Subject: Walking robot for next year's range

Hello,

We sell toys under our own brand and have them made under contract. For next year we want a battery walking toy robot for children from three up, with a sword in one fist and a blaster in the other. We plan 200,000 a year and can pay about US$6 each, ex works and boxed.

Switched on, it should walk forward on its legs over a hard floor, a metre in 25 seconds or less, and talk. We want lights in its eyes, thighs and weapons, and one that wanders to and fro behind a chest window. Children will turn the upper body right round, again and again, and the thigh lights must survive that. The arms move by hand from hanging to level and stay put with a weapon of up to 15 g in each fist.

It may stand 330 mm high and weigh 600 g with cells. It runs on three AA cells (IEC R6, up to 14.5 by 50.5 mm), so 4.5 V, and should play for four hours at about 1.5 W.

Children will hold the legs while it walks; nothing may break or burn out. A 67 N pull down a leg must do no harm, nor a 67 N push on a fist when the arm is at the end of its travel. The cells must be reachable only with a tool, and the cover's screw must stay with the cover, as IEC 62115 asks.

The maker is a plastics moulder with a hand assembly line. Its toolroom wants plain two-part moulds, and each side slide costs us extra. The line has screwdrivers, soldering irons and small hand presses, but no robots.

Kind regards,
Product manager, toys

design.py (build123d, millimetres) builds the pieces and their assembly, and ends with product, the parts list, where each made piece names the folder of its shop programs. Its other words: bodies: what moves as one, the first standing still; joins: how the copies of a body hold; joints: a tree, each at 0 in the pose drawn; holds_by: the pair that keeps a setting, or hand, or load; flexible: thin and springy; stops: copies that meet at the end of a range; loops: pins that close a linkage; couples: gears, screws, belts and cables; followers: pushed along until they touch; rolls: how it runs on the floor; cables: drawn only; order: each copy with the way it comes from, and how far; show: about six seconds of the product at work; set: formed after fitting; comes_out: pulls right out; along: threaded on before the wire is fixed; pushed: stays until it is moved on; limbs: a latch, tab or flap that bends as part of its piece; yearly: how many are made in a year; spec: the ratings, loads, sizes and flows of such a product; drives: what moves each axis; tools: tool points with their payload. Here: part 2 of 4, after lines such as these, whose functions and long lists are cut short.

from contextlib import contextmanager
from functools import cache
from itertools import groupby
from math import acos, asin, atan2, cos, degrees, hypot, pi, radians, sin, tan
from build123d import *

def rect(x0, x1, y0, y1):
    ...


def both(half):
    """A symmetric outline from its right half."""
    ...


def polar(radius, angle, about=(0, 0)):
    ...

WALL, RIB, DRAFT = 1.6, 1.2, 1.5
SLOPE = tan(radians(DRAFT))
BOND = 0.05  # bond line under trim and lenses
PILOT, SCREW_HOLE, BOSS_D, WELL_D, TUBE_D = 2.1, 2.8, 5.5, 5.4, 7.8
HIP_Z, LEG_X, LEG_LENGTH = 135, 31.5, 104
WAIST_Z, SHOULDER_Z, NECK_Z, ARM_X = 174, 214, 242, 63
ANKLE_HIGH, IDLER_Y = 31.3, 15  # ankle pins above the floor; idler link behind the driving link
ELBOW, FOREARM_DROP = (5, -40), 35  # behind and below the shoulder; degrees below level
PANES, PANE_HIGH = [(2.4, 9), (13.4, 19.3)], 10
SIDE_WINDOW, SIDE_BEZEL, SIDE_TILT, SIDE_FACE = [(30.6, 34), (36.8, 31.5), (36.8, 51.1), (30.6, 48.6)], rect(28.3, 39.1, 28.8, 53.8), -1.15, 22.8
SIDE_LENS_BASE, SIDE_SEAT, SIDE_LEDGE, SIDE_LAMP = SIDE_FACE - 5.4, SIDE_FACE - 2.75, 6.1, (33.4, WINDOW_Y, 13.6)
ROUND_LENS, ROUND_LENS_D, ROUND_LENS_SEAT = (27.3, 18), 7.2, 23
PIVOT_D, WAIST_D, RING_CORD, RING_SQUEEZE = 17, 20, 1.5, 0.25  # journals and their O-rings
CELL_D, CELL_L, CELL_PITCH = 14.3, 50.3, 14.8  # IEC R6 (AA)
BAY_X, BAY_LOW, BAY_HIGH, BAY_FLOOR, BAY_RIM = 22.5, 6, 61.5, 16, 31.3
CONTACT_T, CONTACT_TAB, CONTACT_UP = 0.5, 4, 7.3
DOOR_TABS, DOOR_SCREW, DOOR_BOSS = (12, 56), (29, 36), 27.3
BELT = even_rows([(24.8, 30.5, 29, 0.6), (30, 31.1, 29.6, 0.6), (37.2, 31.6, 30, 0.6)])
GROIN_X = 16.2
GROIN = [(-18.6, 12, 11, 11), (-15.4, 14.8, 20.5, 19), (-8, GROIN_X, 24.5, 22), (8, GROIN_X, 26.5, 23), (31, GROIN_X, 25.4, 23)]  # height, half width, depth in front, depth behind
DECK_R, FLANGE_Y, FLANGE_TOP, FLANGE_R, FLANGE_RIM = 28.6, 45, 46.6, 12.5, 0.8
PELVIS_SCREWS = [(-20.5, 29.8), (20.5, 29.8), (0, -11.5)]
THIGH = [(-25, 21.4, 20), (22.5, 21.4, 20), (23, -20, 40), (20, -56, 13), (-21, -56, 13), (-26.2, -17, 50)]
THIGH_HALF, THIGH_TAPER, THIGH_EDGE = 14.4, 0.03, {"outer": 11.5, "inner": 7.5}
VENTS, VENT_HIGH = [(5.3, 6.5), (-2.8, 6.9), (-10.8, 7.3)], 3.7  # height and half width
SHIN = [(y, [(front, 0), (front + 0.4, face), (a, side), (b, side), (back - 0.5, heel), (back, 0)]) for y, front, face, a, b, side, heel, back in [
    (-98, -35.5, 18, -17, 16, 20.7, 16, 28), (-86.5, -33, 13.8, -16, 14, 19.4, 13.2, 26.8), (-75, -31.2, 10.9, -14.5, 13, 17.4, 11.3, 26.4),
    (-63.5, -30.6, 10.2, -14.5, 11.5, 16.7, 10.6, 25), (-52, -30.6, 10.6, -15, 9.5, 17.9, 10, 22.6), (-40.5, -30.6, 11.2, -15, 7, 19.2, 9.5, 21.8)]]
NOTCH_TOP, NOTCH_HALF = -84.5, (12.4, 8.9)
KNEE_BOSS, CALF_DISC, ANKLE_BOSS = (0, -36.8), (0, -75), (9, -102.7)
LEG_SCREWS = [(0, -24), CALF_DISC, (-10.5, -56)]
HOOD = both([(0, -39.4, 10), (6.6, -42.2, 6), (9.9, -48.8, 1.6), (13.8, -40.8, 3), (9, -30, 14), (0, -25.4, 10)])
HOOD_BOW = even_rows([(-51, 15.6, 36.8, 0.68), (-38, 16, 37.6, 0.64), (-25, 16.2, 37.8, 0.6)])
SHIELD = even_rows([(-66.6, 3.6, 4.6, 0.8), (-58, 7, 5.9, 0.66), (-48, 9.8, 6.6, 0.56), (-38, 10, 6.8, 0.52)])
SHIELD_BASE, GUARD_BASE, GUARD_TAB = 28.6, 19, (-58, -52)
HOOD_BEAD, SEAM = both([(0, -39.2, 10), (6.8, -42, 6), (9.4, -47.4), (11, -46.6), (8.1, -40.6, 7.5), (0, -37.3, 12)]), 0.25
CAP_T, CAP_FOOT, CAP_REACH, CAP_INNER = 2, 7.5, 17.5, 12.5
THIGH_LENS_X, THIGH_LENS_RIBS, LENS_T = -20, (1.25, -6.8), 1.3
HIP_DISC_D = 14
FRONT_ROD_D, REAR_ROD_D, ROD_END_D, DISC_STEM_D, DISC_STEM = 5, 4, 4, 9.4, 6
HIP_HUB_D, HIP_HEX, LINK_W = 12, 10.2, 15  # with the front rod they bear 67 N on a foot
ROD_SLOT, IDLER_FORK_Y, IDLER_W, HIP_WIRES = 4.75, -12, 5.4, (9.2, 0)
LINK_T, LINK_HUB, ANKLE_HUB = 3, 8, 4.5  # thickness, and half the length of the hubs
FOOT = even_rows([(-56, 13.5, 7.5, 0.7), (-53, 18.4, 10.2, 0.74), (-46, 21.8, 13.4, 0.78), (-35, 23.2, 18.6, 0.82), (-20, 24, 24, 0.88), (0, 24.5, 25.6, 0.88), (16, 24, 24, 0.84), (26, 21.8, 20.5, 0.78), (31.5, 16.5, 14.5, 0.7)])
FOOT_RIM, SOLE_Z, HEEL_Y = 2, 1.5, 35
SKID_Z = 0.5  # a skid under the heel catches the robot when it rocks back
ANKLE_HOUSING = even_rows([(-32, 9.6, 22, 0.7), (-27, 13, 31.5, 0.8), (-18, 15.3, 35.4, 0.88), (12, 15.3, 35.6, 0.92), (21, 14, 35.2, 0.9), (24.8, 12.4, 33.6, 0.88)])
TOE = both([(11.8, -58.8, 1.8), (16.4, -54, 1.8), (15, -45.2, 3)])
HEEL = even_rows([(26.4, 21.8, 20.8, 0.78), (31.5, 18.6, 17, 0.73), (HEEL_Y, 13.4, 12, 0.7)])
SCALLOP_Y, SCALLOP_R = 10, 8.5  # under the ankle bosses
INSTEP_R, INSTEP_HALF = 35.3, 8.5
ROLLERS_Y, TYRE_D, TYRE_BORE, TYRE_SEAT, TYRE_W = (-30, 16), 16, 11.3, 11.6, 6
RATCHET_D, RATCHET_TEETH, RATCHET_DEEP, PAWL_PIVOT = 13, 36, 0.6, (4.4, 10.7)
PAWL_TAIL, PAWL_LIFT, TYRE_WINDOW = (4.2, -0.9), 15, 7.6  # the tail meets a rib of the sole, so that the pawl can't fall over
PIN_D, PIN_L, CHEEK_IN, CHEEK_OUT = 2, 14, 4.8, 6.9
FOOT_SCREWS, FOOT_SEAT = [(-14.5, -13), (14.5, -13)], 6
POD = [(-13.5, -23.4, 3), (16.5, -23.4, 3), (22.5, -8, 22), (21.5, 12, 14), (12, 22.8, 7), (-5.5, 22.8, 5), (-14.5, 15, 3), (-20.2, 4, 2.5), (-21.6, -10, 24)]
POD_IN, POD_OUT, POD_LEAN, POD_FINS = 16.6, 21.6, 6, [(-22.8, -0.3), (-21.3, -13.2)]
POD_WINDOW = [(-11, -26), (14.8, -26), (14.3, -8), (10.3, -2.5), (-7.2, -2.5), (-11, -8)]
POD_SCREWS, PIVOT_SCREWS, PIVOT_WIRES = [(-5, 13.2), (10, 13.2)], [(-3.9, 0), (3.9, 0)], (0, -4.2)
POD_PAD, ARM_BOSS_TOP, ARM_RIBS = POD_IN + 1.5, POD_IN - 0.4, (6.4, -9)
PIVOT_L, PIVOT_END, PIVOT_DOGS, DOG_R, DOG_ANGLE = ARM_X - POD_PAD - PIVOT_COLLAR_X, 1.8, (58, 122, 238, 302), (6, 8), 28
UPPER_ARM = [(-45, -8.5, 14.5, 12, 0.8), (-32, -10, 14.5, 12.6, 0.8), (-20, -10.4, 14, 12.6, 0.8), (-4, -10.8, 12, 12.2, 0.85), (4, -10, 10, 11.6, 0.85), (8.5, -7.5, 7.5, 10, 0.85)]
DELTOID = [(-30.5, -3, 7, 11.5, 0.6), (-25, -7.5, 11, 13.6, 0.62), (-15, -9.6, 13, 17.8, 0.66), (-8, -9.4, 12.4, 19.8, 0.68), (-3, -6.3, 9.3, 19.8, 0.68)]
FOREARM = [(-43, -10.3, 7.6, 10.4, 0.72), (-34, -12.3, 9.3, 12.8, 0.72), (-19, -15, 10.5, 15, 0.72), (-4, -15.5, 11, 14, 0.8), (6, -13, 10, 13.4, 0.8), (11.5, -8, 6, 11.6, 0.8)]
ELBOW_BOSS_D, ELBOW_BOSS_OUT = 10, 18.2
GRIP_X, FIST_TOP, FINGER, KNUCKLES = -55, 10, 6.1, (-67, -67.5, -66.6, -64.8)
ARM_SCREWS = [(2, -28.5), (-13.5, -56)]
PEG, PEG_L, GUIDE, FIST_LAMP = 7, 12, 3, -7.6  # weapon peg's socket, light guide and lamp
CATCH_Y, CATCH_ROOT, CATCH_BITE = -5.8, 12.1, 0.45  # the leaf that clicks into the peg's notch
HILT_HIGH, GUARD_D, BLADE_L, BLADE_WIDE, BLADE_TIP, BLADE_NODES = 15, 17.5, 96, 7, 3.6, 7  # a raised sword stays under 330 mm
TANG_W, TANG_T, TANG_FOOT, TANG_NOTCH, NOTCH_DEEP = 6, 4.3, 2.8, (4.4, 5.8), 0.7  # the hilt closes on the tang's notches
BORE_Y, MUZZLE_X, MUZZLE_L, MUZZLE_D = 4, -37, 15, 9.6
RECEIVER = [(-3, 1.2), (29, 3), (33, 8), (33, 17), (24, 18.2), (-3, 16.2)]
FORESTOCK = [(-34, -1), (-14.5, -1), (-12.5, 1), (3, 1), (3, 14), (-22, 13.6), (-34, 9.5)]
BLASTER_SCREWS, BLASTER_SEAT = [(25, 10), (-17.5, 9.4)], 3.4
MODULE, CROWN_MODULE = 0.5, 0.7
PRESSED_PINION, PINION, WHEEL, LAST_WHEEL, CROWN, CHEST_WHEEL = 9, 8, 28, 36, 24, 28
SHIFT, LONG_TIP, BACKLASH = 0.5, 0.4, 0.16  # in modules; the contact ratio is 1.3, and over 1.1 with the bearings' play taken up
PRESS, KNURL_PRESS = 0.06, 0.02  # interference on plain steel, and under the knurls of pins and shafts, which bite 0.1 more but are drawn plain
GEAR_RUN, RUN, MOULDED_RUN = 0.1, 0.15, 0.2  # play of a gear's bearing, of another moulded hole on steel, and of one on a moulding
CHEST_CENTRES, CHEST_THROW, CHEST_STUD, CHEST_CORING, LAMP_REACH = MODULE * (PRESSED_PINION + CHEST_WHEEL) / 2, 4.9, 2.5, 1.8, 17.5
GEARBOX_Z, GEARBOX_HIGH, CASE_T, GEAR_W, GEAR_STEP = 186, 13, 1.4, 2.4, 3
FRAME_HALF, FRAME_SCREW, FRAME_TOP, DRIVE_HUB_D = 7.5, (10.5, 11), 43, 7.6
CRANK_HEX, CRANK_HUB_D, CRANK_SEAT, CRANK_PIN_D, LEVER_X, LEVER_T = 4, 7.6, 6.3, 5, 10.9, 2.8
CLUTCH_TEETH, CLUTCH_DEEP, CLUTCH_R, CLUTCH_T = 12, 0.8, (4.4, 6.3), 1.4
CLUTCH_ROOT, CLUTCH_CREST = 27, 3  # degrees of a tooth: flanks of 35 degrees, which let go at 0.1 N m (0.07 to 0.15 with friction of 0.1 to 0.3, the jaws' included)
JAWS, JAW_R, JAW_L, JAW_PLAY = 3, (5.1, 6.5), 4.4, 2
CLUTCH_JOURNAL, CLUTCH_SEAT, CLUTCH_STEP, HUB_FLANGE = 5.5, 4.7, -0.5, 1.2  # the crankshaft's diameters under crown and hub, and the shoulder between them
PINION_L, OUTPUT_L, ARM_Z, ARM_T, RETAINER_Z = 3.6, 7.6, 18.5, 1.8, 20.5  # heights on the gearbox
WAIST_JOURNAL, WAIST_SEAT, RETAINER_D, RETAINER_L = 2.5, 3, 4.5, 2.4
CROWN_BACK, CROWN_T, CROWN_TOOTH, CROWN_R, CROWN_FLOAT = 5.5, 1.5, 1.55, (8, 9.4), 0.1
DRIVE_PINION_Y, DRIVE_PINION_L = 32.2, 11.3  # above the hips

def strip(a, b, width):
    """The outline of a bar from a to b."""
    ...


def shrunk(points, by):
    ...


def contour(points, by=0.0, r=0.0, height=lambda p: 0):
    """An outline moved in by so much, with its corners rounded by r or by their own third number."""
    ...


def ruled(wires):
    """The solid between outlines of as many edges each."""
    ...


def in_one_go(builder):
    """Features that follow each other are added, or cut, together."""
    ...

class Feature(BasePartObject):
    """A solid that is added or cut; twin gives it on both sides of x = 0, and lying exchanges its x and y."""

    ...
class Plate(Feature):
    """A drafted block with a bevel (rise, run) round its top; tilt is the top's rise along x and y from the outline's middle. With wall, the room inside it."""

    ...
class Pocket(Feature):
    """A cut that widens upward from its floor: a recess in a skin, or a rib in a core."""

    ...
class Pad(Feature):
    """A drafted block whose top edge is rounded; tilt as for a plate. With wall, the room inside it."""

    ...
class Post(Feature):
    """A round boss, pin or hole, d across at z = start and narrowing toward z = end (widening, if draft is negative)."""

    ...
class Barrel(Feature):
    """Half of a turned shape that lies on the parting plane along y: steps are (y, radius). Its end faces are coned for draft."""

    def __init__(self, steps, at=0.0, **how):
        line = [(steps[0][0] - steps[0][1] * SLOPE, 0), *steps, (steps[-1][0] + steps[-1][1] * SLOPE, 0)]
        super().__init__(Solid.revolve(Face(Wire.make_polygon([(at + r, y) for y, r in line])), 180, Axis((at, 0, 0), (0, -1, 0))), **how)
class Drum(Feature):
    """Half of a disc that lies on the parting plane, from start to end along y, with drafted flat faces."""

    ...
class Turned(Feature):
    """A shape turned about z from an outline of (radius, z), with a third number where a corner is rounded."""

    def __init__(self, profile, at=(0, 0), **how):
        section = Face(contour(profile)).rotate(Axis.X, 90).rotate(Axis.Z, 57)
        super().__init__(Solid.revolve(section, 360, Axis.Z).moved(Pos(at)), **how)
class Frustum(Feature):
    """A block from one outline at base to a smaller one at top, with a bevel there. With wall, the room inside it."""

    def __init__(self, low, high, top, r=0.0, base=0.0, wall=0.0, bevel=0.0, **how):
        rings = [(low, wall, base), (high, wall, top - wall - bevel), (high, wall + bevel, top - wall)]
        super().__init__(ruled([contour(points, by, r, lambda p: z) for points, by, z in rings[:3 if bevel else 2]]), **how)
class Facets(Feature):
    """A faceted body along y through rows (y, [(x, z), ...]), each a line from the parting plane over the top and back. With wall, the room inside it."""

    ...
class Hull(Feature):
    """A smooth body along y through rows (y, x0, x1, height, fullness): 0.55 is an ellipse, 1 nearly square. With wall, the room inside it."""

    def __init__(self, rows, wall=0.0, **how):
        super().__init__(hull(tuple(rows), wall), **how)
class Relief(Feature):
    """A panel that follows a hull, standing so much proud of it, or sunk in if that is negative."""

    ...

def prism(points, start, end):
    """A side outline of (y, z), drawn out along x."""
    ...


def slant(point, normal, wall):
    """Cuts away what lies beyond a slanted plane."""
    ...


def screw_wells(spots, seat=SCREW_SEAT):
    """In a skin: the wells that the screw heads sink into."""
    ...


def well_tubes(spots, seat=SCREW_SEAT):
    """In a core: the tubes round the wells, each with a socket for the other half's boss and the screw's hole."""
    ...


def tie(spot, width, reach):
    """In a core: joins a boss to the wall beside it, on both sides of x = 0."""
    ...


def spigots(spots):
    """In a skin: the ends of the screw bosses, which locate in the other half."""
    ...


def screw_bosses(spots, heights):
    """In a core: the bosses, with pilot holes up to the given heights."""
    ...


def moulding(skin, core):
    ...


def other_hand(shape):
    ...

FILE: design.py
def make_battery_door():
    with BuildPart() as door, in_one_go(door):
        Plate(rect(-BAY_X, BAY_X + 2.4, BAY_LOW - 2.4, BAY_HIGH + 2.4), WALL, (0.5, 0.5), 2)
        Plate(rect(BAY_X - 2, DOOR_SCREW[0] + 3.6, DOOR_SCREW[1] - 3.6, DOOR_SCREW[1] + 3.6), WALL, (0.5, 0.5), 3)
        for y in DOOR_TABS:
            Plate(rect(-BAY_X - 1.9, -BAY_X + 2, y - 2.8, y + 2.8), 1.25, (0.3, 0.3))
        for x in (-6, -3, 0, 3, 6):  # thumb grip
            Plate(rect(x - 0.7, x + 0.7, 26, 42), WALL + 0.6, (0.4, 0.4), base=1)
        Post(DOOR_SCREW, BOSS_D, 0, DOOR_BOSS - BAY_RIM, draft=1)  # the loosened screw's thread draws back into this tube
        Post(DOOR_SCREW, SCREW_HOLE, 0, DOOR_BOSS - BAY_RIM, draft=-1, mode=Mode.SUBTRACT)
        Post(DOOR_SCREW, PILOT, 0, WALL, draft=0, mode=Mode.SUBTRACT)  # the screw is driven through once, and then hangs by its neck
    return door.part


def make_chest_lens():
    with BuildPart() as lens:
        Plate(rect(-21.5, 21.5, -7, 7), LENS_T, r=1)
        for x0, x1 in PANES:
            Plate(rect(x0 + 0.1, x1 - 0.1, 0.1 - PANE_HIGH / 2, PANE_HIGH / 2 - 0.1), LENS_T + 0.9, r=0.5, base=1, twin=True)
    return lens.part


@cache
def side_lens_form():
    lamp_at, mouth = SIDE_LAMP[:2], SIDE_LAMP[2] + 1
    with BuildPart() as skin:
        Plate(shrunk(SIDE_WINDOW, BOND), SIDE_FACE - 0.5, r=0.8, base=SIDE_LENS_BASE, tilt=(SIDE_TILT, 0), draft=0)
        Post(lamp_at, 5.2, mouth, SIDE_LENS_BASE, draft=0)
    with BuildPart() as core:
        Plate(SIDE_BEZEL, SIDE_SEAT + BOND, base=10, tilt=(SIDE_TILT, 0), draft=0)
        Turned([(1.5 + BOND, mouth), (2.5, mouth), (2.62, 26), (1.5 + BOND, 26)], lamp_at, mode=Mode.SUBTRACT)  # lamp socket
    return skin.part, core.part


def make_side_lens():
    return moulding(*side_lens_form())


def make_round_lens():
    r = ROUND_LENS_D / 2 - BOND
    with BuildPart() as lens:
        Turned([(r - 1.2, 0), (r - 0.3, 0), (r, 0.3), (r, 2.7, 0.6), (1, 3.5, 3), (0, 3.5), (0, 2.1), (r - 1.3, 1.6)])
    return lens.part


# ---------------------------------------------------------------- Pelvis
def pelvis_body(front, wall):
    line = lambda half, deep: [(-half, 0), (0.6 - half, deep - 2), (2.6 - half, deep), (half - 2.6, deep), (half - 0.6, deep - 2), (half, 0)]
    neck, deck = WAIST_D / 2, WAIST_Z - HIP_Z + 0.8
    with BuildPart() as body, in_one_go(body):
        Hull(BELT, wall)
        Facets([(y, line(half, ahead if front else behind)) for y, half, ahead, behind in GROIN], wall, 1.5)
        Facets([(y, [(-8.8, 0), (-8.4, deep - 2), (-6.4, deep), (6.4, deep), (8.4, deep - 2), (8.8, 0)]) for y, deep in ((-21, 13), (-18.4, 19.6), (-12, 19.6))], wall, 1.5)  # crotch
        if wall:
            Drum(DECK_R - wall, 30, deck - wall)
            Drum(neck - wall, 36, FLANGE_TOP + 1)
        else:
            Drum(DECK_R, 34, deck)
            Drum(neck, 36, FLANGE_Y + 1)
            Drum(FLANGE_R, FLANGE_Y, FLANGE_TOP)
            Drum(FLANGE_R + 1, FLANGE_TOP - FLANGE_RIM, FLANGE_TOP + FLANGE_RIM)  # centres the slip ring
        if front:
            Plate(both([(11.8, 25.4), (11, 37.4)]), 33.3, (1.5, 1.3), 2.4, base=20, wall=wall)  # buckle
            Plate(rect(-8, 8, -17.6, 8), 27.4, (0.8, 0.8), 1, base=12, wall=wall, tilt=(0, 0.27))  # front plate
    return body.part


def pelvis_seats(boss):
    """In a core: the feet of the belt's screw bosses, ribs round the hip frame and its neck, and the seats of the hip levers."""
    tie(PELVIS_SCREWS[1], boss, (0, -4.8))
    for x in (-3.8, 3.8):
        Pocket(rect(x - RIB / 2, x + RIB / 2, -7.5, 12), 14, 30, draft=0.6)
    Pocket(rect(-RIB / 2, RIB / 2, 38.5, FRAME_TOP), 2, 12, draft=0.6)
    Drum(FLANGE_R + BOND, FLANGE_TOP - 0.15, FLANGE_TOP + 2)
    Barrel([(37, DRIVE_HUB_D / 2 + 1.6), (FRAME_TOP + 1, DRIVE_HUB_D / 2 + 1.6)])
    Facets([(-6.5, [(-4.6, 0), (-4.6, 19.1), (4, 19.1), (13, 17.5), (13, 0)]), (6.5, [(-4.6, 0), (-4.6, 19.1), (4, 19.1), (13, 17.5), (13, 0)])], lying=True)
    Barrel([(-GROIN_X - 1, HIP_HUB_D / 2 + 0.2), (GROIN_X + 1, HIP_HUB_D / 2 + 0.2)], lying=True)


@cache
def pelvis_front_form():
    with BuildPart() as skin, in_one_go(skin):
        add(pelvis_body(True, 0))
        Relief(rect(13.4, 34, 27.2, 35.2), BELT, -0.6, 1, base=-1, twin=True)  # belt panels
        Relief(strip((13.6, 34), (21.5, 29.4), 1.8), BELT, 0.9, base=15, twin=True)
        Relief(rect(23.2, 24.8, 26.6, 35.8), BELT, 0.5, base=10, twin=True)
        Pocket(both([(3.2, 31), (5.7, 32.3), (6.4, 34.6)]), 32.6, 34, 1, draft=35)  # the buckle's recess
        Plate(rect(-0.6, 0.6, 30.3, 33.5), 33.2, base=32)
        Plate(both([(5.6, -12.2), (3.4, 4.6)]), 29.6, (1.3, 1.2), 0.8, base=24.4, tilt=(0, 0.27))
        Plate(rect(-7.9, 7.9, 7.2, 27), 28.4, (1, 1), 1, base=24)
        Plate(both([(2.6, 17.4), (5.8, 23.6)]), 30.2, (1, 0.9), 0.8, base=27)  # emblem
        Pocket(both([(1.3, 19.2), (3.1, 22.2)]), 29.5, 32, draft=10)
        for y, half in ((10.6, 4.6), (14.2, 3.8)):
            Plate(rect(-half, half, y - 1.3, y + 1.3), 29.6, (0.6, 0.6), base=27)
        Plate(rect(9.6, 13.8, 8, 21), 27.8, (0.9, 0.9), 1, base=24, twin=True)  # side straps
        Plate(rect(9.6, 13.4, -8, 7.4), 26.3, (0.6, 0.6), 1, base=22, tilt=(0, 0.125), twin=True)
        Pocket(rect(10.7, 12.3, 5.2, 11), 26.6, 29, 0.7, draft=10, twin=True)  # their notches
        spigots(PELVIS_SCREWS)
    with BuildPart() as core, in_one_go(core):
        add(pelvis_body(True, WALL))
        Plate(rect(-6.2, 6.2, 13, 25.2), 26.9, (0.6, 0.6), base=20)
        pelvis_seats(BOSS_D)
        screw_bosses(PELVIS_SCREWS, (20.5, 20.5, 22))
    return skin.part, core.part


def make_pelvis_front():
    return moulding(*pelvis_front_form())


@cache
def pelvis_back_form():
    with BuildPart() as skin, in_one_go(skin):
        add(pelvis_body(False, 0))
        Plate(rect(-10, 10, 26, 36), 31, (1, 1), 1.2, base=26)
        Plate(both([(5.5, -5), (8, 21)]), 24, (0.9, 0.9), 1, base=20)
        screw_wells(PELVIS_SCREWS)
    with BuildPart() as core, in_one_go(core):
        add(pelvis_body(False, WALL))
        Plate(rect(-8.2, 8.2, 27.8, 34.2), 29.4, (0.5, 0.5), base=20)
        pelvis_seats(TUBE_D)
        Plate(rect(10, GROIN_X + 1, -REAR_ROD_D / 2 - 0.4, REAR_ROD_D / 2 + 0.4), IDLER_Y + REAR_ROD_D / 2 + 0.3, draft=0.6, twin=True)  # for the rear rod and the lamp wires
        well_tubes(PELVIS_SCREWS)
    return skin.part, core.part


def make_pelvis_back():
    return moulding(*pelvis_back_form())


# ---------------------------------------------------------------- Legs
@cache
def thigh_half(half, wall):
    with BuildPart() as body:
        Pad(THIGH, THIGH_HALF - 15 * THIGH_TAPER, THIGH_EDGE[half], wall=wall, tilt=(0, THIGH_TAPER))
    return body.part


@cache
def leg_body(half, wall):
    with BuildPart() as body:
        Facets(SHIN, wall, 1.2, open_start=True, flowing=True)
        slant((-30.6, -48.4, 0), (-0.8, 1, 0.04), wall)
        slant((0, -41.5, 15.4), (0.03, 0.62, 1), wall)
        add(thigh_half(half, wall))
    return body.part


def calf_steps(wall):
    Plate(rect(16, 24.1, -62, -47), 10.2, (1.2, 1.2), 1.8, wall=wall)
    Plate(rect(17, 26.9, -74, -58.5), 10.8, (1.2, 1.2), 1.8, wall=wall)


def calf_disc(wall):
    Turned([(0, 13), (14.8 - wall, 13), (14.5 - wall, 21.2 - wall, 4 - wall), (5, 24.4 - wall, 8), (0, 24.4 - wall)], CALF_DISC)


@cache
def leg_form(half):
    outer, (low, high), foot = half == "outer", NOTCH_HALF, SHIN[0][0]
    journal, slot = DISC_STEM_D if outer else HIP_HUB_D, rect(IDLER_Y - REAR_ROD_D / 2 - 0.5, IDLER_Y + REAR_ROD_D / 2 + 0.3, -ROD_SLOT, ROD_SLOT)
    x, y = ANKLE_BOSS
    with BuildPart() as skin, in_one_go(skin):
        add(leg_body(half, 0))
        calf_disc(0)
        calf_steps(0)
        Plate([(-36, foot + 0.3), (-34.5, foot + 0.3), (-31, NOTCH_TOP + 4), (-32.6, NOTCH_TOP + 4)], 14.2, tilt=(0, -0.31))  # rim round the notch
        Plate([(x - 21, foot + 3, 1), (x - 5, y - 5.4, 7), (x + 6, y - 5.4, 5.5), (x + 7.5, foot + 3, 1)], 20.4)  # ankle cheek
        Turned([(0, 19), (5.1, 19), (4.9, 23.8, 0.8), (3, 23.8), (2.7, 21.2), (0, 21.2)], ANKLE_BOSS)
        Turned([(0, 12), (4.4, 12), (4.2, 18.1, 0.7), (2.4, 18.1), (2.2, 15.2), (0, 15.2)], KNEE_BOSS)
        for angle in range(0, 360, 60):  # spokes of the calf disc
            Pocket([polar(r, angle + a, CALF_DISC) for r, a in ((6, -16), (11, -21), (11, 21), (6, 16))], 22.6, 25, tilt=polar(-0.33, angle), draft=12)
        for y in (-30, -35.5):  # ribs behind the knee
            Plate(rect(18, 24.2, y - 1.8, y + 1.8), 9, (1.5, 1.3), 1)
        if outer:
            Plate([(-10.5, -28), (7.5, -28), (10, -11), (-13, -11)], THIGH_HALF, (0.5, 0.5), 3, base=THIGH_HALF - 1.8, tilt=(0, THIGH_TAPER))  # thigh panel
            spigots(LEG_SCREWS)
        else:
            screw_wells(LEG_SCREWS)
    with BuildPart() as core, in_one_go(core):
        add(leg_body(half, WALL))
        calf_disc(WALL + 0.2)
        calf_steps(WALL)
        Plate(rect(x - 23, x + 8, foot - 12, foot + 3.6), 18.5, draft=0.6)
        Plate(rect(-40, -22, foot - 1, NOTCH_TOP), (low + high) / 2 + 0.1, tilt=(0, (high - low) / (NOTCH_TOP - foot)))  # notch for the instep
        Plate(rect(-33, -27, *GUARD_TAB), 1.6, draft=0)
        for y in THIGH_LENS_RIBS:
            Pocket(rect(-25, THIGH_LENS_X + 3.6, y - RIB / 2, y + RIB / 2), 5, 15, draft=0.6)
        for y in THIGH_LENS_RIBS:
            Plate(rect(THIGH_LENS_X - 0.1, THIGH_LENS_X + LENS_T + 0.1, y - 2, y + 2), 7, draft=0)
        for y, reach in VENTS:
            Feature(prism([(y - VENT_HIGH / 2, 0), (y + VENT_HIGH / 2, 0), (y + VENT_HIGH / 2 - 0.1, reach, 1.7), (y - VENT_HIGH / 2 + 0.1, reach, 1.7)], -28.5, -20.5))
        Post((0, 0), journal + 3, LINK_HUB + 0.2, 14, draft=-0.6, mode=Mode.SUBTRACT)
        Post((0, 0), journal + MOULDED_RUN, 16, 0, draft=-0.6)
        if outer:
            Pocket(rect(IDLER_Y - 0.5, IDLER_Y + 0.5, -5, 5), LINK_HUB + 0.2, 15, draft=0.6)  # backs the idler's eye
            screw_bosses(LEG_SCREWS, (12.6, 22, 15.4))
        else:
            Pocket(shrunk(slot, -WALL), LINK_HUB + 0.2, 15, 3.8, draft=0.6)  # a collar round the rear rod's slot stops a leg that is forced
            Pocket(rect(IDLER_Y - 5.5, 23, IDLER_FORK_Y - 0.5, IDLER_FORK_Y + 0.5), 0, 15, draft=0.6)  # a fork holds the idler's eye in line with that slot
            Plate(slot, 16, r=REAR_ROD_D / 2 + 0.2, base=LINK_HUB, draft=0.6)
            Plate(rect(IDLER_Y - IDLER_W / 2 - 0.45, IDLER_Y + IDLER_W / 2 + 0.3, IDLER_FORK_Y - 1, IDLER_FORK_Y + 1), LINK_T / 2 + 0.3)
            Post(HIP_WIRES, 2.8, 10, 16, draft=0)  # for the lamp wires
            well_tubes(LEG_SCREWS)
    return skin.part, core.part


@cache
def make_left_leg_outer():
    return moulding(*leg_form("outer"))


def make_right_leg_outer():
    return other_hand(make_left_leg_outer())


@cache
def make_right_leg_inner():
    return moulding(*leg_form("inner"))


def make_left_leg_inner():
    return other_hand(make_right_leg_inner())


@cache
def knee_guard_form():
    """Seen from the front."""
    with BuildPart() as skin:
        Plate(HOOD, 39, base=GUARD_BASE, draft=1)
        Hull(HOOD_BOW, mode=Mode.INTERSECT)
        Relief(HOOD_BEAD, HOOD_BOW, 0.4, base=GUARD_BASE)
        Relief(rect(-SEAM / 2, SEAM / 2, -40, -25), HOOD_BOW, -SEAM, base=35.5)
        with Locations((0, 0, SHIELD_BASE)):
            Hull(SHIELD)
            Plate(both([(3.3, -66), (4, -39.8)]), 6.6, (0.4, 0.4), 0.8, tilt=(0, 0.065))  # flat for the label
        Plate(rect(-10.4, 10.4, -49.4, -37.6), SHIELD_BASE + 0.1, base=GUARD_BASE, draft=1)
    with BuildPart() as core:
        Plate(HOOD, 39, base=GUARD_BASE - 1, wall=1.4, draft=1)
        Hull(HOOD_BOW, 1.4, mode=Mode.INTERSECT)
        Plate(both([(2.1, -64.6), (7.2, -48.4), (6.6, -36)]), 32.6, (2.2, 1.2), base=GUARD_BASE - 1)
        with Locations(Plane.XZ.location.inverse() * Plane.YZ.location):
            add(leg_body("inner", -BOND))
            add(leg_body("inner", -BOND).mirror(Plane.XY))
        Pocket(rect(-1.45, 1.45, GUARD_TAB[0] + 0.15, GUARD_TAB[1] - 0.15), SHIELD_BASE + 0.1, draft=0)  # tab
    return skin.part, core.part


def make_knee_guard():
    return moulding(*knee_guard_form())


def thigh(wall):
    """Both halves of the left thigh, upright."""
    with BuildPart() as body:
        with Locations(Plane.YZ.location):
            add(thigh_half("outer", wall))
            add(thigh_half("inner", wall).mirror(Plane.XY))
    return body.part


@cache
def hip_cap_form():
    with BuildPart() as seam:
        Pocket(rect(-SEAM / 2, SEAM / 2, -25, 25), CAP_FOOT, 27, draft=0.6, mode=Mode.ADD)
        add(thigh(SEAM - CAP_T), mode=Mode.SUBTRACT)
    with BuildPart() as skin:
        add(thigh(-CAP_T))
        Plate(rect(-CAP_INNER, 20, -CAP_REACH - 2, CAP_REACH), 27, r=5, base=CAP_FOOT, mode=Mode.INTERSECT)
        fillet(skin.edges(Select.NEW).filter_by_position(Axis.Z, CAP_FOOT + 0.1, 27), 1.5)
        add(seam.part, mode=Mode.SUBTRACT)
    return skin.part, thigh(-2 * BOND)


@cache
def make_left_hip_cap():
    return moulding(*hip_cap_form())


def make_right_hip_cap():
    with BuildPart() as cap:
        mirror(make_left_hip_cap(), Plane.YZ)
    return cap.part


def make_thigh_lens():
    with BuildPart() as lens, in_one_go(lens):  # behind the vents
        Plate(rect(-7.8, 7.8, VENTS[2][0] - 3, VENTS[0][0] + 2.4), LENS_T, r=1, draft=0)
        for y in THIGH_LENS_RIBS:
            Pocket(rect(6.9, 9, y - RIB / 2 - 0.1, y + RIB / 2 + 0.1), -1, 2, draft=0, twin=True)
        Post((0, VENTS[1][0]), 5.3, LENS_T, LENS_T + 4.3, draft=1)
        Post((0, VENTS[1][0]), 3 + 2 * BOND, LENS_T, LENS_T + 5, draft=0, mode=Mode.SUBTRACT)
    return lens.part


def make_hip_disc():
    r, stem, seat = HIP_DISC_D / 2, DISC_STEM_D / 2, (ROD_END_D - KNURL_PRESS) / 2
    # Its stem grips the rod's knurled end, stops on its shoulder and is the leg's outer journal
    with BuildPart() as disc:
        Turned([(seat + 0.15, -DISC_STEM), (stem - 0.4, -DISC_STEM), (stem - 0.06, 0.4 - DISC_STEM), (stem, 0), (r, 0), (r - 0.1, 2.7, 1), (3.8, 2.7), (3.2, 3.5, 0.6),
                (0, 3.5), (0, 2.4), (seat, 2.4), (seat, 0.35 - DISC_STEM)])
    return disc.part


# ---------------------------------------------------------------- Feet
def instep(radius, half, wall):
    """A drum about the ankle, so that the shin's notch keeps its gap."""
    middle, r = ANKLE_HIGH - FOOT_RIM, radius - wall
    with BuildPart() as body:
        with BuildSketch(Plane.YZ):
            with BuildLine():
                bow = CenterArc((0, middle), r, 128, 49)
                Polyline(bow @ 1, (-r - 0.9, 10), (-15.5 - wall, 10), (-17 - wall, (bow @ 0).Y), bow @ 0)
            make_face()
        extrude(amount=10, both=True)
        Plate(rect(-half, half, -45, -10), 62, base=9, wall=wall, draft=1, mode=Mode.INTERSECT)
        if not wall and half > 5:
            chamfer([edge for edge in body.edges() if abs(edge.center().X) > 5 and edge.center().Y < -21 and edge.center().Z > 11 and edge.length > 10], 0.9)
    return body.part


def foot_body(wall):
    with BuildPart() as body:
        Hull(FOOT, wall)
        for side in (1, -1):
            with Locations((side * 20, SCALLOP_Y, ANKLE_HIGH - FOOT_RIM)):
                Cylinder(SCALLOP_R + wall, 16, rotation=(0, 90, 0), mode=Mode.SUBTRACT)
        Hull(ANKLE_HOUSING, wall)
        add(instep(INSTEP_R, INSTEP_HALF, wall))
    return body.part

@cache
def foot_form():
    with BuildPart() as skin, in_one_go(skin):
        add(foot_body(0))
        Feature(instep(INSTEP_R + 0.6, 3.2, 0))
        Feature(prism([(-41.5, 14.8), (-36.3, 18.7, 6), (-35.2, 24), (-34, 24), (-34, 14.8)], 1 - INSTEP_HALF, INSTEP_HALF - 1))  # blends the instep into the foot
        for y, high in ((-9, 12), (-3, 14.5), (3, 15.5), (9, 14.5)):  # ribs on both sides
            Plate(rect(22.6, 25.3, y - 1.7, y + 1.7), high, (2, 0.8), 0.8, twin=True)
    with BuildPart() as core, in_one_go(core):
        add(foot_body(WALL))
        for bumper in (TOE, rect(-22, 22, HEEL[0][0], HEEL_Y)):
            Plate(bumper, 24, wall=-0.2, draft=0)
        Plate(rect(-LINK_HUB - 0.5, LINK_HUB + 0.5, -LINK_W / 2 - 2.7, IDLER_Y + 5.4), 37, r=1.5, base=25, draft=0)  # for the links
        for spot in FOOT_SCREWS:
            Post(spot, BOSS_D, FOOT_SEAT + WALL + SOLE_Z - FOOT_RIM, 40, draft=-0.6, mode=Mode.SUBTRACT)
            Post(spot, PILOT, FOOT_SEAT, 21.5)
    return skin.part, core.part


def make_foot():
    return moulding(*foot_form())


def sole_pins():
    """The y and the height above the floor of axles, pawl pins and ankle pins."""
    axles = [(y, TYRE_D / 2) for y in ROLLERS_Y]
    return axles + [(y + PAWL_PIVOT[0], z + PAWL_PIVOT[1]) for y, z in axles] + [(0, ANKLE_HIGH), (IDLER_Y, ANKLE_HIGH)]


def toe_cap(wall):
    with BuildPart() as cap:
        Plate(TOE, 12.2, wall=wall, tilt=(0, 0.33))
        slant((0, -58.6, 7.4), (0, -1, 1), wall)
        for side in (1, -1):
            slant((side * 14, -56.3, 6), (side * 0.72, -0.7, 0.62), wall)
            slant((side * 16.2, -53, 8.6), (side, -0.12, 0.85), wall)
    return cap.part


def bumpers(wall):
    Feature(toe_cap(wall))
    Hull(HEEL, wall)


@cache
def sole_form():
    plan = both([(14, -50), *((half - WALL - 0.5, y) for y, _, half, _, _ in FOOT[2:-1]), (14.5, 28.5)])
    stop = TYRE_D / 2 + PAWL_PIVOT[1] + Vector(PAWL_TAIL).rotate(Axis.Z, -PAWL_LIFT).Y
    with BuildPart() as cheek:  # carries the pins
        add(prism([(-39, 1), (-37, 9), (-28, 19.9, 2), (-22, 19.9, 2), (-14, 9), (-9, 9), (-3.6, 32.9, 2), (18, 32.9, 2), (22.6, 19), (24.4, 14), (24.7, 1)], 0, 10))
        Plate(rect(CHEEK_IN - 0.15, CHEEK_OUT + 0.3, -45, 30), 34, draft=0.6, mode=Mode.INTERSECT)
    with BuildPart() as skin, in_one_go(skin):
        Plate(plan, WALL)
        bumpers(0)
        Feature(prism([(-59.9, 0), (-59.5, 3.6), (-59.3, 8.4), (-56.8, 11.7), (-52.6, 13.4), (-52.5, 11.4), (-56, 9.6), (-57.6, 7), (-57.8, 0)], -4.4, 4.4))  # block on the toe
        Feature(ruled([contour(rect(-11, 11, HEEL_Y - 1.4, HEEL_Y - 0.1), -z * SLOPE, 0, lambda p: z) for z in (SKID_Z - SOLE_Z, 0)]))
        Feature(cheek.part, twin=True)
        Plate(rect(-CHEEK_OUT, CHEEK_OUT, -12.2, -10.8), 8.5, draft=0.6)
        for y in ROLLERS_Y:  # stops for the pawls' tails
            Plate(rect(-CHEEK_OUT, -2.4, y + TYRE_WINDOW, y + TYRE_WINDOW + 1.4), stop - SOLE_Z, base=1, draft=0.6)
        for spot in FOOT_SCREWS:
            Post(spot, 8.2, 1, FOOT_SEAT + WALL, draft=1)
    with BuildPart() as core, in_one_go(core):
        bumpers(WALL)
        for y in ROLLERS_Y:
            Plate(rect(-CHEEK_IN + 0.15, CHEEK_IN - 0.15, y - TYRE_WINDOW, y + TYRE_WINDOW), WALL + 0.1, draft=0)
        for spot in FOOT_SCREWS:
            Post(spot, WELL_D + 0.2, 0, FOOT_SEAT, draft=1)
            Post(spot, SCREW_HOLE, 0, FOOT_SEAT + WALL + 0.5, draft=0)
    with BuildPart() as pins:
        with BuildSketch(Plane.YZ.offset(CHEEK_IN - 0.5)):
            with Locations([(y, z - SOLE_Z) for y, z in sole_pins()]):
                Circle((PIN_D - KNURL_PRESS) / 2)
        extrude(amount=4)
    return skin.part, core.part, pins.part


def make_sole():
    skin, core, pins = sole_form()
    with BuildPart() as sole:
        add(moulding(skin, core))
        Feature(pins, twin=True, mode=Mode.SUBTRACT)
    return sole.part


# ---------------------------------------------------------------- Arms
AT_ELBOW = Pos(ELBOW) * Rot(0, 0, FOREARM_DROP)


def catch_outline():
    """The section of the leaf in the fist, from the middle of the peg's top; its ridge has ramps of 41 degrees."""
    ridge = (PEG - MOULDED_RUN) / 2 - CATCH_BITE
    return [(ridge + x, CATCH_Y + y) for y, x in both([(0.15, 0), (0.95, 0.7), (0.95, 1.5)])][::-1]


def arm_body(half, wall):
    with BuildPart() as body, in_one_go(body):
        Hull(UPPER_ARM, wall)
        if half == "outer":
            Hull(DELTOID, wall)
        Plate([(-8.5, -47), (17, -47), (17, -31.8), (-3.5, -31.8)], 14.9, (1.2, 1.2), 3, wall=wall)  # elbow block
        with Locations(AT_ELBOW):
            Hull(FOREARM, wall, lying=True)
            Pad(rect(GRIP_X - 5, GRIP_X + 16, -14, FIST_TOP), 11.2, 3, 4, wall=wall)  # palm
            if wall:
                Plate([(GRIP_X - 7.4, -12), (GRIP_X, -12), (GRIP_X, FIST_TOP - 2), (GRIP_X - 9.4, FIST_TOP - 2), (GRIP_X - 9.4, -3)], 7.4, (1, 1), 1.5)
    return body.part


@cache
def arm_form(half):
    outer = half == "outer"
    with BuildPart() as skin, in_one_go(skin):
        add(arm_body(half, 0))
        Turned([(0, 13), (ELBOW_BOSS_D / 2 + 0.3, 13), (ELBOW_BOSS_D / 2 - 0.2, ELBOW_BOSS_OUT, 1), (2.8, ELBOW_BOSS_OUT), (2.5, 15.6), (0, 15.6)], ELBOW)
        for y in (-26.6, -30.4):  # ribs in the crook of the elbow
            Plate(rect(-11.6, -7.5, y - 1.5, y + 1.5), 6.5, (0.9, 0.9), 0.8)
        Pad(rect(9, 16.2, -30.4, -24), 8, 2, 2.5)
        with Locations(AT_ELBOW):
            for k, x in enumerate(KNUCKLES):
                Pad(rect(x, GRIP_X + 3, FIST_TOP - 0.2 - (k + 1) * FINGER - 0.5, FIST_TOP - 0.2 - k * FINGER), 10.3 - 0.15 * k**2, 2.7, 3.1)
            Plate(rect(GRIP_X - 1, GRIP_X + 13.5, -9, FIST_TOP - 0.9), 13.7, (2, 1.8), 2, base=8)  # back of the hand
            if not outer:
                Pad(rect(GRIP_X - 9.5, GRIP_X + 2, 3, FIST_TOP - 0.6), 12.6, 2.2, 2.7, base=5)  # thumb
            Hull([(-38, -12.9, 9.8, 13.2, 0.75), (-36, -13.1, 10, 13.5, 0.75), (-34, -13.3, 10.1, 13.7, 0.75)], lying=True)  # cuff
            Plate(rect(-27, -11, 8, 12), 7.5, (1.2, 1.2), 1)  # forearm panel and its groove
            Pocket(rect(-15.4, -14.4, 11.2, 13), -1, 9)
            Plate([(-22, -12), (-19, -16.6), (0, -17), (6, -12)], 5.5, (1.2, 1.2), 2)  # elbow guard
            Plate(rect(-29, -24.5, -6, 4), 15.2, (0.7, 0.7), 1, base=12, tilt=(0.12, 0))
        if outer:
            spigots(ARM_SCREWS)
        else:
            for y in ARM_RIBS:  # bear on the pod's wall
                Plate(rect(-5, 5, y - RIB / 2, y + RIB / 2), POD_IN - WALL - 0.05, base=8, draft=0.6)
            for spot in PIVOT_SCREWS:  # the pivot's screws draw these bosses into the pod
                Post(spot, BOSS_D, 9, ARM_BOSS_TOP)
            for spot in PIVOT_SCREWS:
                Post(spot, PILOT + 0.1, ARM_BOSS_TOP, 8.5, mode=Mode.SUBTRACT)
            screw_wells(ARM_SCREWS)
    with BuildPart() as core, in_one_go(core):
        add(arm_body(half, WALL))
        with Locations(AT_ELBOW):
            Plate(rect(GRIP_X + 1.3, GRIP_X + 11, -4.5, FIST_TOP - 3.1), CATCH_ROOT, (0.4, 0.4), base=8)
            for y, half in ((FIST_TOP - PEG_L + 2, RIB / 2), (FIST_LAMP + 0.5, 1.5)):  # ribs for peg and lamp
                Pocket(rect(GRIP_X - 12, GRIP_X + 5.5, y - half, y + half), 0, 13, draft=0.6)
            Plate(rect(GRIP_X - PEG / 2, GRIP_X + PEG / 2, FIST_TOP - PEG_L - 0.3, FIST_TOP + 2), PEG / 2, draft=0)
            Barrel([(FIST_LAMP - 2, 1.7), (FIST_LAMP - 0.05, 1.7), (FIST_LAMP - 0.05, 2), (FIST_LAMP + 1.05, 2), (FIST_LAMP + 1.05, 1.5), (FIST_LAMP + 3, 1.5)], GRIP_X)
            if outer:
                Pocket([(GRIP_X + x, FIST_TOP + y) for x, y in catch_outline()], 0.3, 13, draft=0.6)
        if outer:
            screw_bosses(ARM_SCREWS, (11, 13))
        else:
            for spot in PIVOT_SCREWS:
                Post(spot, BOSS_D - 0.2, 8.5, 13, draft=-0.6, mode=Mode.SUBTRACT)
            Post(PIVOT_WIRES, 3, 6, 14, draft=0)
            well_tubes(ARM_SCREWS)
    return skin.part, core.part


@cache
def make_left_arm_outer():
    return moulding(*arm_form("outer"))


def make_right_arm_outer():
    return other_hand(make_left_arm_outer())


@cache
def make_right_arm_inner():
    return moulding(*arm_form("inner"))


def make_left_arm_inner():
    return other_hand(make_right_arm_inner())


def pod_body(half, wall):
    with BuildPart() as body:
        if half == "outer":
            Plate(POD, POD_OUT, wall=wall, draft=POD_LEAN)
            slant((0, 0.5, POD_OUT), (0, -0.49, 1), wall)
            slant((0, 3.5, POD_OUT), (0, 0.78, 1), wall)
            slant((-20.2, 4, 16), (-0.75, 1.45, 0.8), wall)
            slant((-19, 0, 18.6), (-0.45, -0.36, 1), wall)
            slant((22, 0, 15), (0.7, 0, 1), wall)
            reach, peak, step = 9.5, 30.3, 22.6
        else:
            Plate(POD, POD_IN, (1.5, 1.5), wall=wall)
            reach, peak, step = 13.5, 26.4, 20.5
        Frustum([(-7.8, 10), (12.8, 10), (8.5, 31.3), (-3.5, 31.3)], [(-6.3, 10.5), (11.3, 10.5), (7.5, peak), (-2.5, peak)], reach, 2.4, wall=wall, bevel=1.6 if half == "outer" else 0.8)  # block on top
        Frustum([(-15.6, 9), (0, 9), (0, 25), (-12.6, 23.8)], [(-13.9, 9.5), (-0.5, 9.5), (-0.5, step + 1), (-11.6, step)], reach - 1 + (half == "outer") * 1.8, 2, wall=wall, bevel=1)
    return body.part


@cache
def pod_form(half):
    outer = half == "outer"
    with BuildPart() as skin, in_one_go(skin):
        add(pod_body(half, 0))
        for x, y in POD_FINS:
            sections = [(0, 0, 2.8), (6, 0.6 + 0.5 * outer, 2.3), (12, 2.2 + outer, 0.7)]  # height, set-back and half width
            Feature(Solid.make_loft([contour(rect(x + back, x + 5.4, y - half, y + half), 0, 0.7 * half, lambda p: z) for z, back, half in sections]))
        if outer:
            for x, y in ((0, 8.2), (2, 13.4)):  # steps on the hood
                Plate(rect(x - 7, x + 8, y - 3.1, y + 3.1), POD_OUT - 0.78 * (y - 3.5) + 2.1, (0.8, 0.8), 1.5, base=9, tilt=(0, -0.7))
            spigots(POD_SCREWS)
        else:
            Post((0, 0), PIVOT_D + 3.4, POD_IN - 1, POD_PAD, draft=5)
            Frustum([(-6, 24.2), (-3.7, 24.2), (-3.3, 26.1), (-6, 26.1)], [(-6, 22.8), (-2.7, 22.8), (-1.9, 26.2), (-6, 26.2)], 14, base=4.5, mode=Mode.SUBTRACT)  # recess in the block
            screw_wells(POD_SCREWS)
            for angle in PIVOT_DOGS:
                Pocket(shrunk(sector(*DOG_R, angle, DOG_ANGLE), -0.05), POD_IN - WALL, POD_PAD + 1, draft=0.6)
    with BuildPart() as core, in_one_go(core):
        add(pod_body(half, WALL))
        if outer:
            Plate(POD_WINDOW, 24, r=3, draft=0.6)
            screw_bosses(POD_SCREWS, (10.3, 11.7))
        else:
            Hull([(y, x0 - 0.25, x1 + 0.25, top + 0.25, full) for y, x0, x1, top, full in UPPER_ARM[1:4]])
            for spot in PIVOT_SCREWS:  # seats for the arm's bosses
                Turned([(0, 14), (BOSS_D / 2 + 0.4, 14), (BOSS_D / 2 + 0.4, POD_IN - WALL), (BOSS_D / 2, POD_IN - WALL + 0.4), (BOSS_D / 2, ARM_BOSS_TOP), (0, ARM_BOSS_TOP)], spot)
                Post(spot, SCREW_HOLE, ARM_BOSS_TOP, POD_PAD, draft=0)
            Post(PIVOT_WIRES, 3.1, 13, POD_PAD)
            well_tubes(POD_SCREWS)
    return skin.part, core.part


@cache
def make_left_pod_outer():
    return moulding(*pod_form("outer"))


def make_right_pod_outer():
    return other_hand(make_left_pod_outer())


@cache
def make_right_pod_inner():
    return moulding(*pod_form("inner"))


def make_left_pod_inner():
    return other_hand(make_right_pod_inner())


# ---------------------------------------------------------------- Weapons
def weapon_peg():
    """Notched for the leaf in the fist."""
    half = (PEG - MOULDED_RUN) / 2
    Plate(rect(-half, half, -PEG_L, 2), half, (0.5, 0.5), 0.6, draft=0)
    Pocket(shrunk(catch_outline(), -0.07), -1, PEG, draft=0, twin=True)


@cache
def hilt_form():
    """One moulding makes both halves."""
    wing = lambda out: [(-1.7, 0), (-1.2, out), (1.2, out), (1.7, 0)]
    with BuildPart() as skin, in_one_go(skin):
        Barrel([(0.3, GUARD_D / 2 - 0.4), (0.8, GUARD_D / 2), (2.6, GUARD_D / 2), (3.2, 5.2), (HILT_HIGH - 1, 4.9), (HILT_HIGH - 0.2, 4.6)])
        Facets([(2, wing(7.4)), (9.6, wing(9.7)), (HILT_HIGH - 0.6, wing(5.4))])
        Plate(rect(-7.2, 7.2, 2, 8.2), 2.3, (0.6, 0.6))
        Plate(rect(-5.8, 5.8, 7.5, HILT_HIGH - 1), 1.6, (0.4, 0.4))
        weapon_peg()
        Post((5.4, 5), 1.6, 0, -1.1, draft=3)
    with BuildPart() as core, in_one_go(core):
        Plate(rect(-GUIDE / 2 - 0.05, GUIDE / 2 + 0.05, -PEG_L - 1, 4), GUIDE / 2 + 0.05, draft=0)
        low, high = TANG_NOTCH
        for start, end, less in ((TANG_FOOT - BOND, low + BOND, 0), (low, high, NOTCH_DEEP), (high - BOND, HILT_HIGH + 1, 0)):
            Plate(rect(-TANG_T / 2 - BOND, TANG_T / 2 + BOND, start, end), TANG_W / 2 + BOND - less, draft=0)
        Post((-5.4, 5), 1.7, 0, 1.3)
    return skin.part, core.part


def make_hilt_half():
    return moulding(*hilt_form())


def make_blade():
    def section(y, more=0.0):
        half = more + (BLADE_WIDE + (BLADE_TIP - BLADE_WIDE) * (y - HILT_HIGH) / BLADE_L) / 2
        high = 0.45 * half + 0.6
        return y, [(-half, 0), (-0.9 * half, 0.6 * high), (-0.4 * half, high), (0.4 * half, high), (0.9 * half, 0.6 * high), (half, 0)]

    tip = HILT_HIGH + BLADE_L
    with BuildPart() as blade:
        Facets([section(HILT_HIGH + 0.05), section(tip - 1), section(tip, -0.7)])
        for k in range(1, BLADE_NODES):
            y = HILT_HIGH + k * BLADE_L / BLADE_NODES
            Facets([section(y - 0.5, 0.25), section(y + 0.5, 0.25)])
        Plate(rect(-GUIDE / 2, GUIDE / 2, -PEG_L, 4), GUIDE / 2, draft=1)  # takes the fist lamp's light
        Plate(rect(-TANG_W / 2, TANG_W / 2, TANG_FOOT, HILT_HIGH + 0.3), TANG_T / 2, draft=1)
        Pocket(rect(TANG_W / 2 - NOTCH_DEEP, TANG_W, *TANG_NOTCH), -1, TANG_T, draft=0, twin=True)
        mirror(about=Plane.XY)
    return blade.part


def blaster_body(wall):
    with BuildPart() as body, in_one_go(body):
        Plate(RECEIVER, 7, (1.2, 1.2), 1, wall=wall + 0.6 * bool(wall))
        Plate(FORESTOCK, 6.6, (1.2, 1.2), 1, wall=wall)
        Plate([(-12, 1.6), (19, 2.6), (19, 13.4), (-12, 12.4)], 10, (2, 2), 1, wall=wall)
        Plate([(-38, -7.5), (-23, -9), (-14.8, -3), (-14.8, 3), (-38, 3)], 4.6, (1, 1), 1.5, wall=wall)  # under-barrel
    return body.part


@cache
def blaster_form(half):
    x, r = MUZZLE_X, MUZZLE_D / 2
    with BuildPart() as skin, in_one_go(skin):
        add(blaster_body(0))
        Barrel([(x - 3.4, r + 1), (x - 2.6, r + 1.3), (x - 1.6, r + 1.3), (x - 1.3, r + 2.2), (x + 4.5, r + 2.2)], BORE_Y, lying=True)
        Plate(rect(25, 33.6, 15.5, 20.2), 6.7, (0.8, 0.8))  # rear sight
        Plate(rect(-20.5, 25.5, 13, 18.8), 2.1, (0.7, 0.7))  # top rib
        Pad(rect(-11, -1, 11, 17.3), 8.4, 2.4, 2.9)  # dome and its groove
        Pocket(rect(-6.4, -5.6, 16.5, 18), 2.6, 9)
        Plate(rect(-31, -20, 9, 13.8), 6.1, (0.6, 0.6))  # front block and its bars
        for at in (-29.6, -25.5, -21.4):
            Plate(rect(at - 1.2, at + 1.2, 12.5, 15.2), 5.9, (0.5, 0.5))
        for at in (5, 14):  # square recesses beside the rib
            Pocket(rect(at, at + 7, 15.3 + at / 20, 21), 2.4, 9)
        for at in (2, 6, 10, 14):  # cooling ribs
            Plate(rect(at - 1, at + 1, 4.6, 11), 10.8, (0.5, 0.5), base=9)
        Turned([(0, 5), (5, 5), (4.6, 11.5, 1.4), (2.2, 11.5), (2, 10.6), (0, 10.6)], (-6.5, 6.2))
        Plate(rect(-32, -22, 1.8, 5.6), 7.6, (0.7, 0.7), 1.5, base=5)
        weapon_peg()
        if half == "outer":
            spigots(BLASTER_SCREWS)
        else:
            screw_wells(BLASTER_SCREWS, BLASTER_SEAT)
    with BuildPart() as core, in_one_go(core):
        add(blaster_body(WALL))
        Barrel([(x - 5, r + 0.1), (x - 0.1, r + 0.1), (x - 0.1, r + 0.9), (x + 1.5, r + 0.9), (x + 1.5, r - 1), (x + 6, r - 1)], BORE_Y, lying=True)
        Plate(rect(-GUIDE / 2 - 0.05, GUIDE / 2 + 0.05, -PEG_L - 1, 5), GUIDE / 2 + 0.05, draft=0)
        Pocket(rect(3.6, 22.4, 14, 20), 1.1, 9)
        Pocket(rect(-20.2, -14.8, BLASTER_SCREWS[1][1], 14), 0, 9)
        if half == "outer":
            screw_bosses(BLASTER_SCREWS, (5.4, 5.2))
        else:
            well_tubes(BLASTER_SCREWS, BLASTER_SEAT)
        Plate(rect(x, 1, BORE_Y - GUIDE / 2 - 0.05, BORE_Y + GUIDE / 2 + 0.05), GUIDE / 2 + 0.05, draft=0)
    return skin.part, core.part


def make_blaster_outer():
    return moulding(*blaster_form("outer"))


def make_blaster_inner():
    return other_hand(moulding(*blaster_form("inner")))


def make_muzzle():
    r = MUZZLE_D / 2
    with BuildPart() as muzzle:
        Turned([(r - 1.4, 0), (r + 0.8, 0), (r + 0.75, 1.4), (r, 1.4), (r - 0.25, MUZZLE_L - 3.6), (r - 0.8, MUZZLE_L - 3), (r - 0.9, MUZZLE_L + 1.4, 0.6), (r - 2, MUZZLE_L + 1.4), (r - 2.1, MUZZLE_L + 0.8),
                (0, MUZZLE_L + 0.8), (0, MUZZLE_L - 0.7), (r - 2.3, MUZZLE_L - 0.7), (r - 2.2, MUZZLE_L - 3.8), (r - 1.65, MUZZLE_L - 4.4)])
    return muzzle.part


def make_light_guide():
    """Leads the fist lamp's light round a mirror corner to the muzzle."""
    g = GUIDE / 2
    with BuildPart() as guide:
        Plate([(-g, -PEG_L), (g, -PEG_L), (g, BORE_Y - g), (-g + 0.6, BORE_Y + g), (MUZZLE_X - 4, BORE_Y + g), (MUZZLE_X - 4, BORE_Y - g), (-g, BORE_Y - g)], GUIDE, draft=0.6)
    return guide.part


# ---------------------------------------------------------------- Drive pieces
def teeth(count, module):
    """An involute outline of 20 degrees, with a tooth on +x. A pinion's teeth are shifted out; a wheel's are shifted in, and thinned for backlash."""
    way = 1 if count < 17 else -1
    pitch, base = module * count / 2, module * count / 2 * cos(radians(20))
    root, tip = pitch - module * (1.25 - way * LONG_TIP), pitch + module * (1 + way * LONG_TIP)
    thick = pi / 2 + 2 * way * SHIFT * tan(radians(20)) - BACKLASH * (way < 0)
    roll = lambda r: tan(acos(base / r)) - acos(base / r)
    half = lambda r: degrees(thick / count + roll(pitch) - roll(max(r, base)))
    low, edges = max(root, base), []
    for k in range(count):
        at = lambda r, side, k=k: polar(r, 360 * k / count + side * half(r))
        for side in (-1, 1):
            edges.append(Edge.make_three_point_arc(at(low, side), at((low + tip) / 2, side), at(tip, side)))
            edges += [Edge.make_line(at(root, side), at(low, side))] if low > root else []
        edges += [Edge.make_line(at(tip, -1), at(tip, 1)), Edge.make_line(at(root, 1), at(root, -1, k + 1))]
    return Face(Wire(edges))


def bore(d, start, end, lead=0.2):
    """Cuts a hole along z, with a lead-in at its end."""
    way = 1 if end > start else -1
    Turned([(0, start), (d / 2, start), (d / 2, end - way * lead), (d / 2 + lead, end), (0, end)], mode=Mode.SUBTRACT)


def hexagon(flats):
    return [polar(flats / 2 / cos(radians(30)), 60 * k) for k in range(6)]


def sector(inner, outer, middle, width):
    return [polar(inner, middle - width / 2), polar(outer, middle - width / 2), polar(outer, middle + width / 2), polar(inner, middle + width / 2)]


def make_pinion():
    """Of nylon, which yields round a knurl where acetal would split."""
    with BuildPart() as pinion:
        extrude(teeth(PRESSED_PINION, MODULE), PINION_L, dir=(0, 0, 1))
        bore(PIN_D - KNURL_PRESS, PINION_L, 0, 0.1)
    return pinion.part


def make_cluster_gear():
    """The wheel lies on z = 0, with its pinion below."""
    with BuildPart() as gear:
        extrude(teeth(WHEEL, MODULE), GEAR_W, dir=(0, 0, 1))
        extrude(teeth(PINION, MODULE), GEAR_STEP + 0.2, dir=(0, 0, -1))
        Turned([(2.6, GEAR_W), (2.7, GEAR_W - 0.9), (4.9, GEAR_W - 0.9), (5, GEAR_W)], mode=Mode.SUBTRACT)
        bore(PIN_D + GEAR_RUN, -GEAR_STEP - 0.2, GEAR_W)
    return gear.part


def make_output_gear():
    with BuildPart() as gear:
        extrude(teeth(LAST_WHEEL, MODULE), GEAR_W, dir=(0, 0, 1))
        Turned([(2.9, GEAR_W), (3, GEAR_W - 0.9), (6.8, GEAR_W - 0.9), (6.9, GEAR_W)], mode=Mode.SUBTRACT)
        Post((0, 0), 5.9, 1, OUTPUT_L)
        bore(WAIST_SEAT - KNURL_PRESS, 0, OUTPUT_L)
    return gear.part


def make_chest_wheel():
    with BuildPart() as wheel:
        extrude(teeth(CHEST_WHEEL, MODULE), GEAR_W, dir=(0, 0, 1))
        Post((0, 0), 2 * CHEST_THROW, GEAR_W, GEAR_W + 0.9)
        Post((CHEST_THROW, 0), PIN_D, GEAR_W, GEAR_W + 3.2, draft=0)
        Turned([(2.5, 0), (2.6, CHEST_CORING), (4, CHEST_CORING), (4.8, 1.2), (4.9, 0)], mode=Mode.SUBTRACT)
        bore(CHEST_STUD + GEAR_RUN, GEAR_W + 0.9, 0)
    return wheel.part


def make_drive_pinion():
    """Its hub runs in the neck of the hip frame."""
    r = DRIVE_HUB_D / 2
    with BuildPart() as pinion:
        extrude(teeth(PINION, CROWN_MODULE), 3, dir=(0, 0, -1))
        Turned([(0, 0), (r, 0), (r - 0.07, DRIVE_PINION_L - 3), (r - 1.3, DRIVE_PINION_L - 3), (r - 1.4, DRIVE_PINION_L - 4), (0, DRIVE_PINION_L - 4)])
        bore(PIN_D - KNURL_PRESS, -3, DRIVE_PINION_L - 4, 0.1)
    return pinion.part


def clutch_teeth(base, phase):
    for k in range(CLUTCH_TEETH):
        middle = phase + 360 * k / CLUTCH_TEETH
        Frustum(sector(*CLUTCH_R, middle, CLUTCH_ROOT), sector(CLUTCH_R[0] + 0.05, CLUTCH_R[1] - 0.2, middle, CLUTCH_CREST), base + CLUTCH_DEEP, base=base)


def clutch_jaws(phase):
    """Below z = 0. The ring slides on the hub by jaws at its rim, where their friction is a fifth of the teeth's push."""
    inner, outer = JAW_R
    Turned([(inner + 0.06, -JAW_L), (outer - 0.06, -JAW_L), (outer, 0), (inner, 0)])
    for k in range(JAWS):
        Plate(sector(inner - 0.4, outer + 1.5, phase + 360 * k / JAWS, 180 / JAWS + JAW_PLAY), 0, base=-JAW_L, draft=0.6, mode=Mode.SUBTRACT)


def make_crown_wheel():
    """Its flanks lean more toward the rim, as the pinion's teeth roll on them."""
    inner, outer = CROWN_R
    flanks = lambda start, near, end, far: [(start, -near), (end, -far), (end, far), (start, near)]
    with BuildPart() as crown, in_one_go(crown):
        Post((0, 0), 2 * outer + 0.4, 0, CROWN_T, draft=0)
        with PolarLocations(0, CROWN, 180 / CROWN):
            Frustum(flanks(inner, 0.6, outer, 1.1), flanks(inner + 0.1, 0.24, outer - 0.2, 0.15), CROWN_T + CROWN_TOOTH, base=CROWN_T)
        clutch_teeth(CROWN_T, 0)
        bore(CLUTCH_JOURNAL + GEAR_RUN, CROWN_T, 0)
    return crown.part


def make_clutch_ring():
    with BuildPart() as ring, in_one_go(ring):
        clutch_jaws(0)
        Post((0, 0), 2 * JAW_R[1], 0, CLUTCH_T, draft=0)
        clutch_teeth(CLUTCH_T, 180 / CLUTCH_TEETH)
        bore(CLUTCH_JOURNAL + MOULDED_RUN, 0, CLUTCH_T)
    return ring.part


SPRING_SEAT = CROWN_BACK - HUB_FLANGE


def make_clutch_hub():
    """Pressed on a knurl up to the crankshaft's shoulder, it sets the spring and takes its force; a crank stops on its nose."""
    nose, foot = CRANK_SEAT - SPRING_SEAT, CLUTCH_STEP - SPRING_SEAT
    with BuildPart() as hub, in_one_go(hub):
        clutch_jaws(180 / JAWS)
        Post((0, 0), 2 * JAW_R[1], 0, HUB_FLANGE, draft=0)
        Post((0, 0), CRANK_HUB_D, HUB_FLANGE, nose)
        Post((0, 0), CRANK_HUB_D, 0, foot)
        bore(CLUTCH_SEAT - KNURL_PRESS, nose, foot, 0.15)
    return hub.part


def coil(outer, wire, length):
    with BuildPart() as spring:
        Cylinder(outer / 2, length, align=(Align.CENTER, Align.CENTER, Align.MIN))
        Hole(outer / 2 - wire)
    return spring.part


CLUTCH_SPRING = dict(outer=9.6, wire=0.8, length=CROWN_BACK + SPRING_SEAT - CROWN_T - CLUTCH_DEEP - CLUTCH_T)
CELL_SPRING = dict(outer=5.4, wire=0.45, length=BAY_HIGH - BAY_LOW - 2 * CONTACT_T - CELL_L)


def make_clutch_spring():
    return coil(**CLUTCH_SPRING)


def stepped(start, steps, point):
    """The outline of a headed shaft from its steps (diameter, end), with a point (run, length) at each end."""
    starts = [start, *(end for _, end in steps)]
    first, *middle, last = [(d / 2, z) for (d, end), begin in zip(steps, starts) for z in (begin, end)]
    pointed = lambda r, z, way: [(0, z), (r - point[0], z), (r, z + way * point[1])][::way]
    return [*pointed(*first, 1), *middle, *pointed(*last, -1)]


def shaft(outline):
    with BuildPart() as piece:
        Turned(outline)
    return piece.part
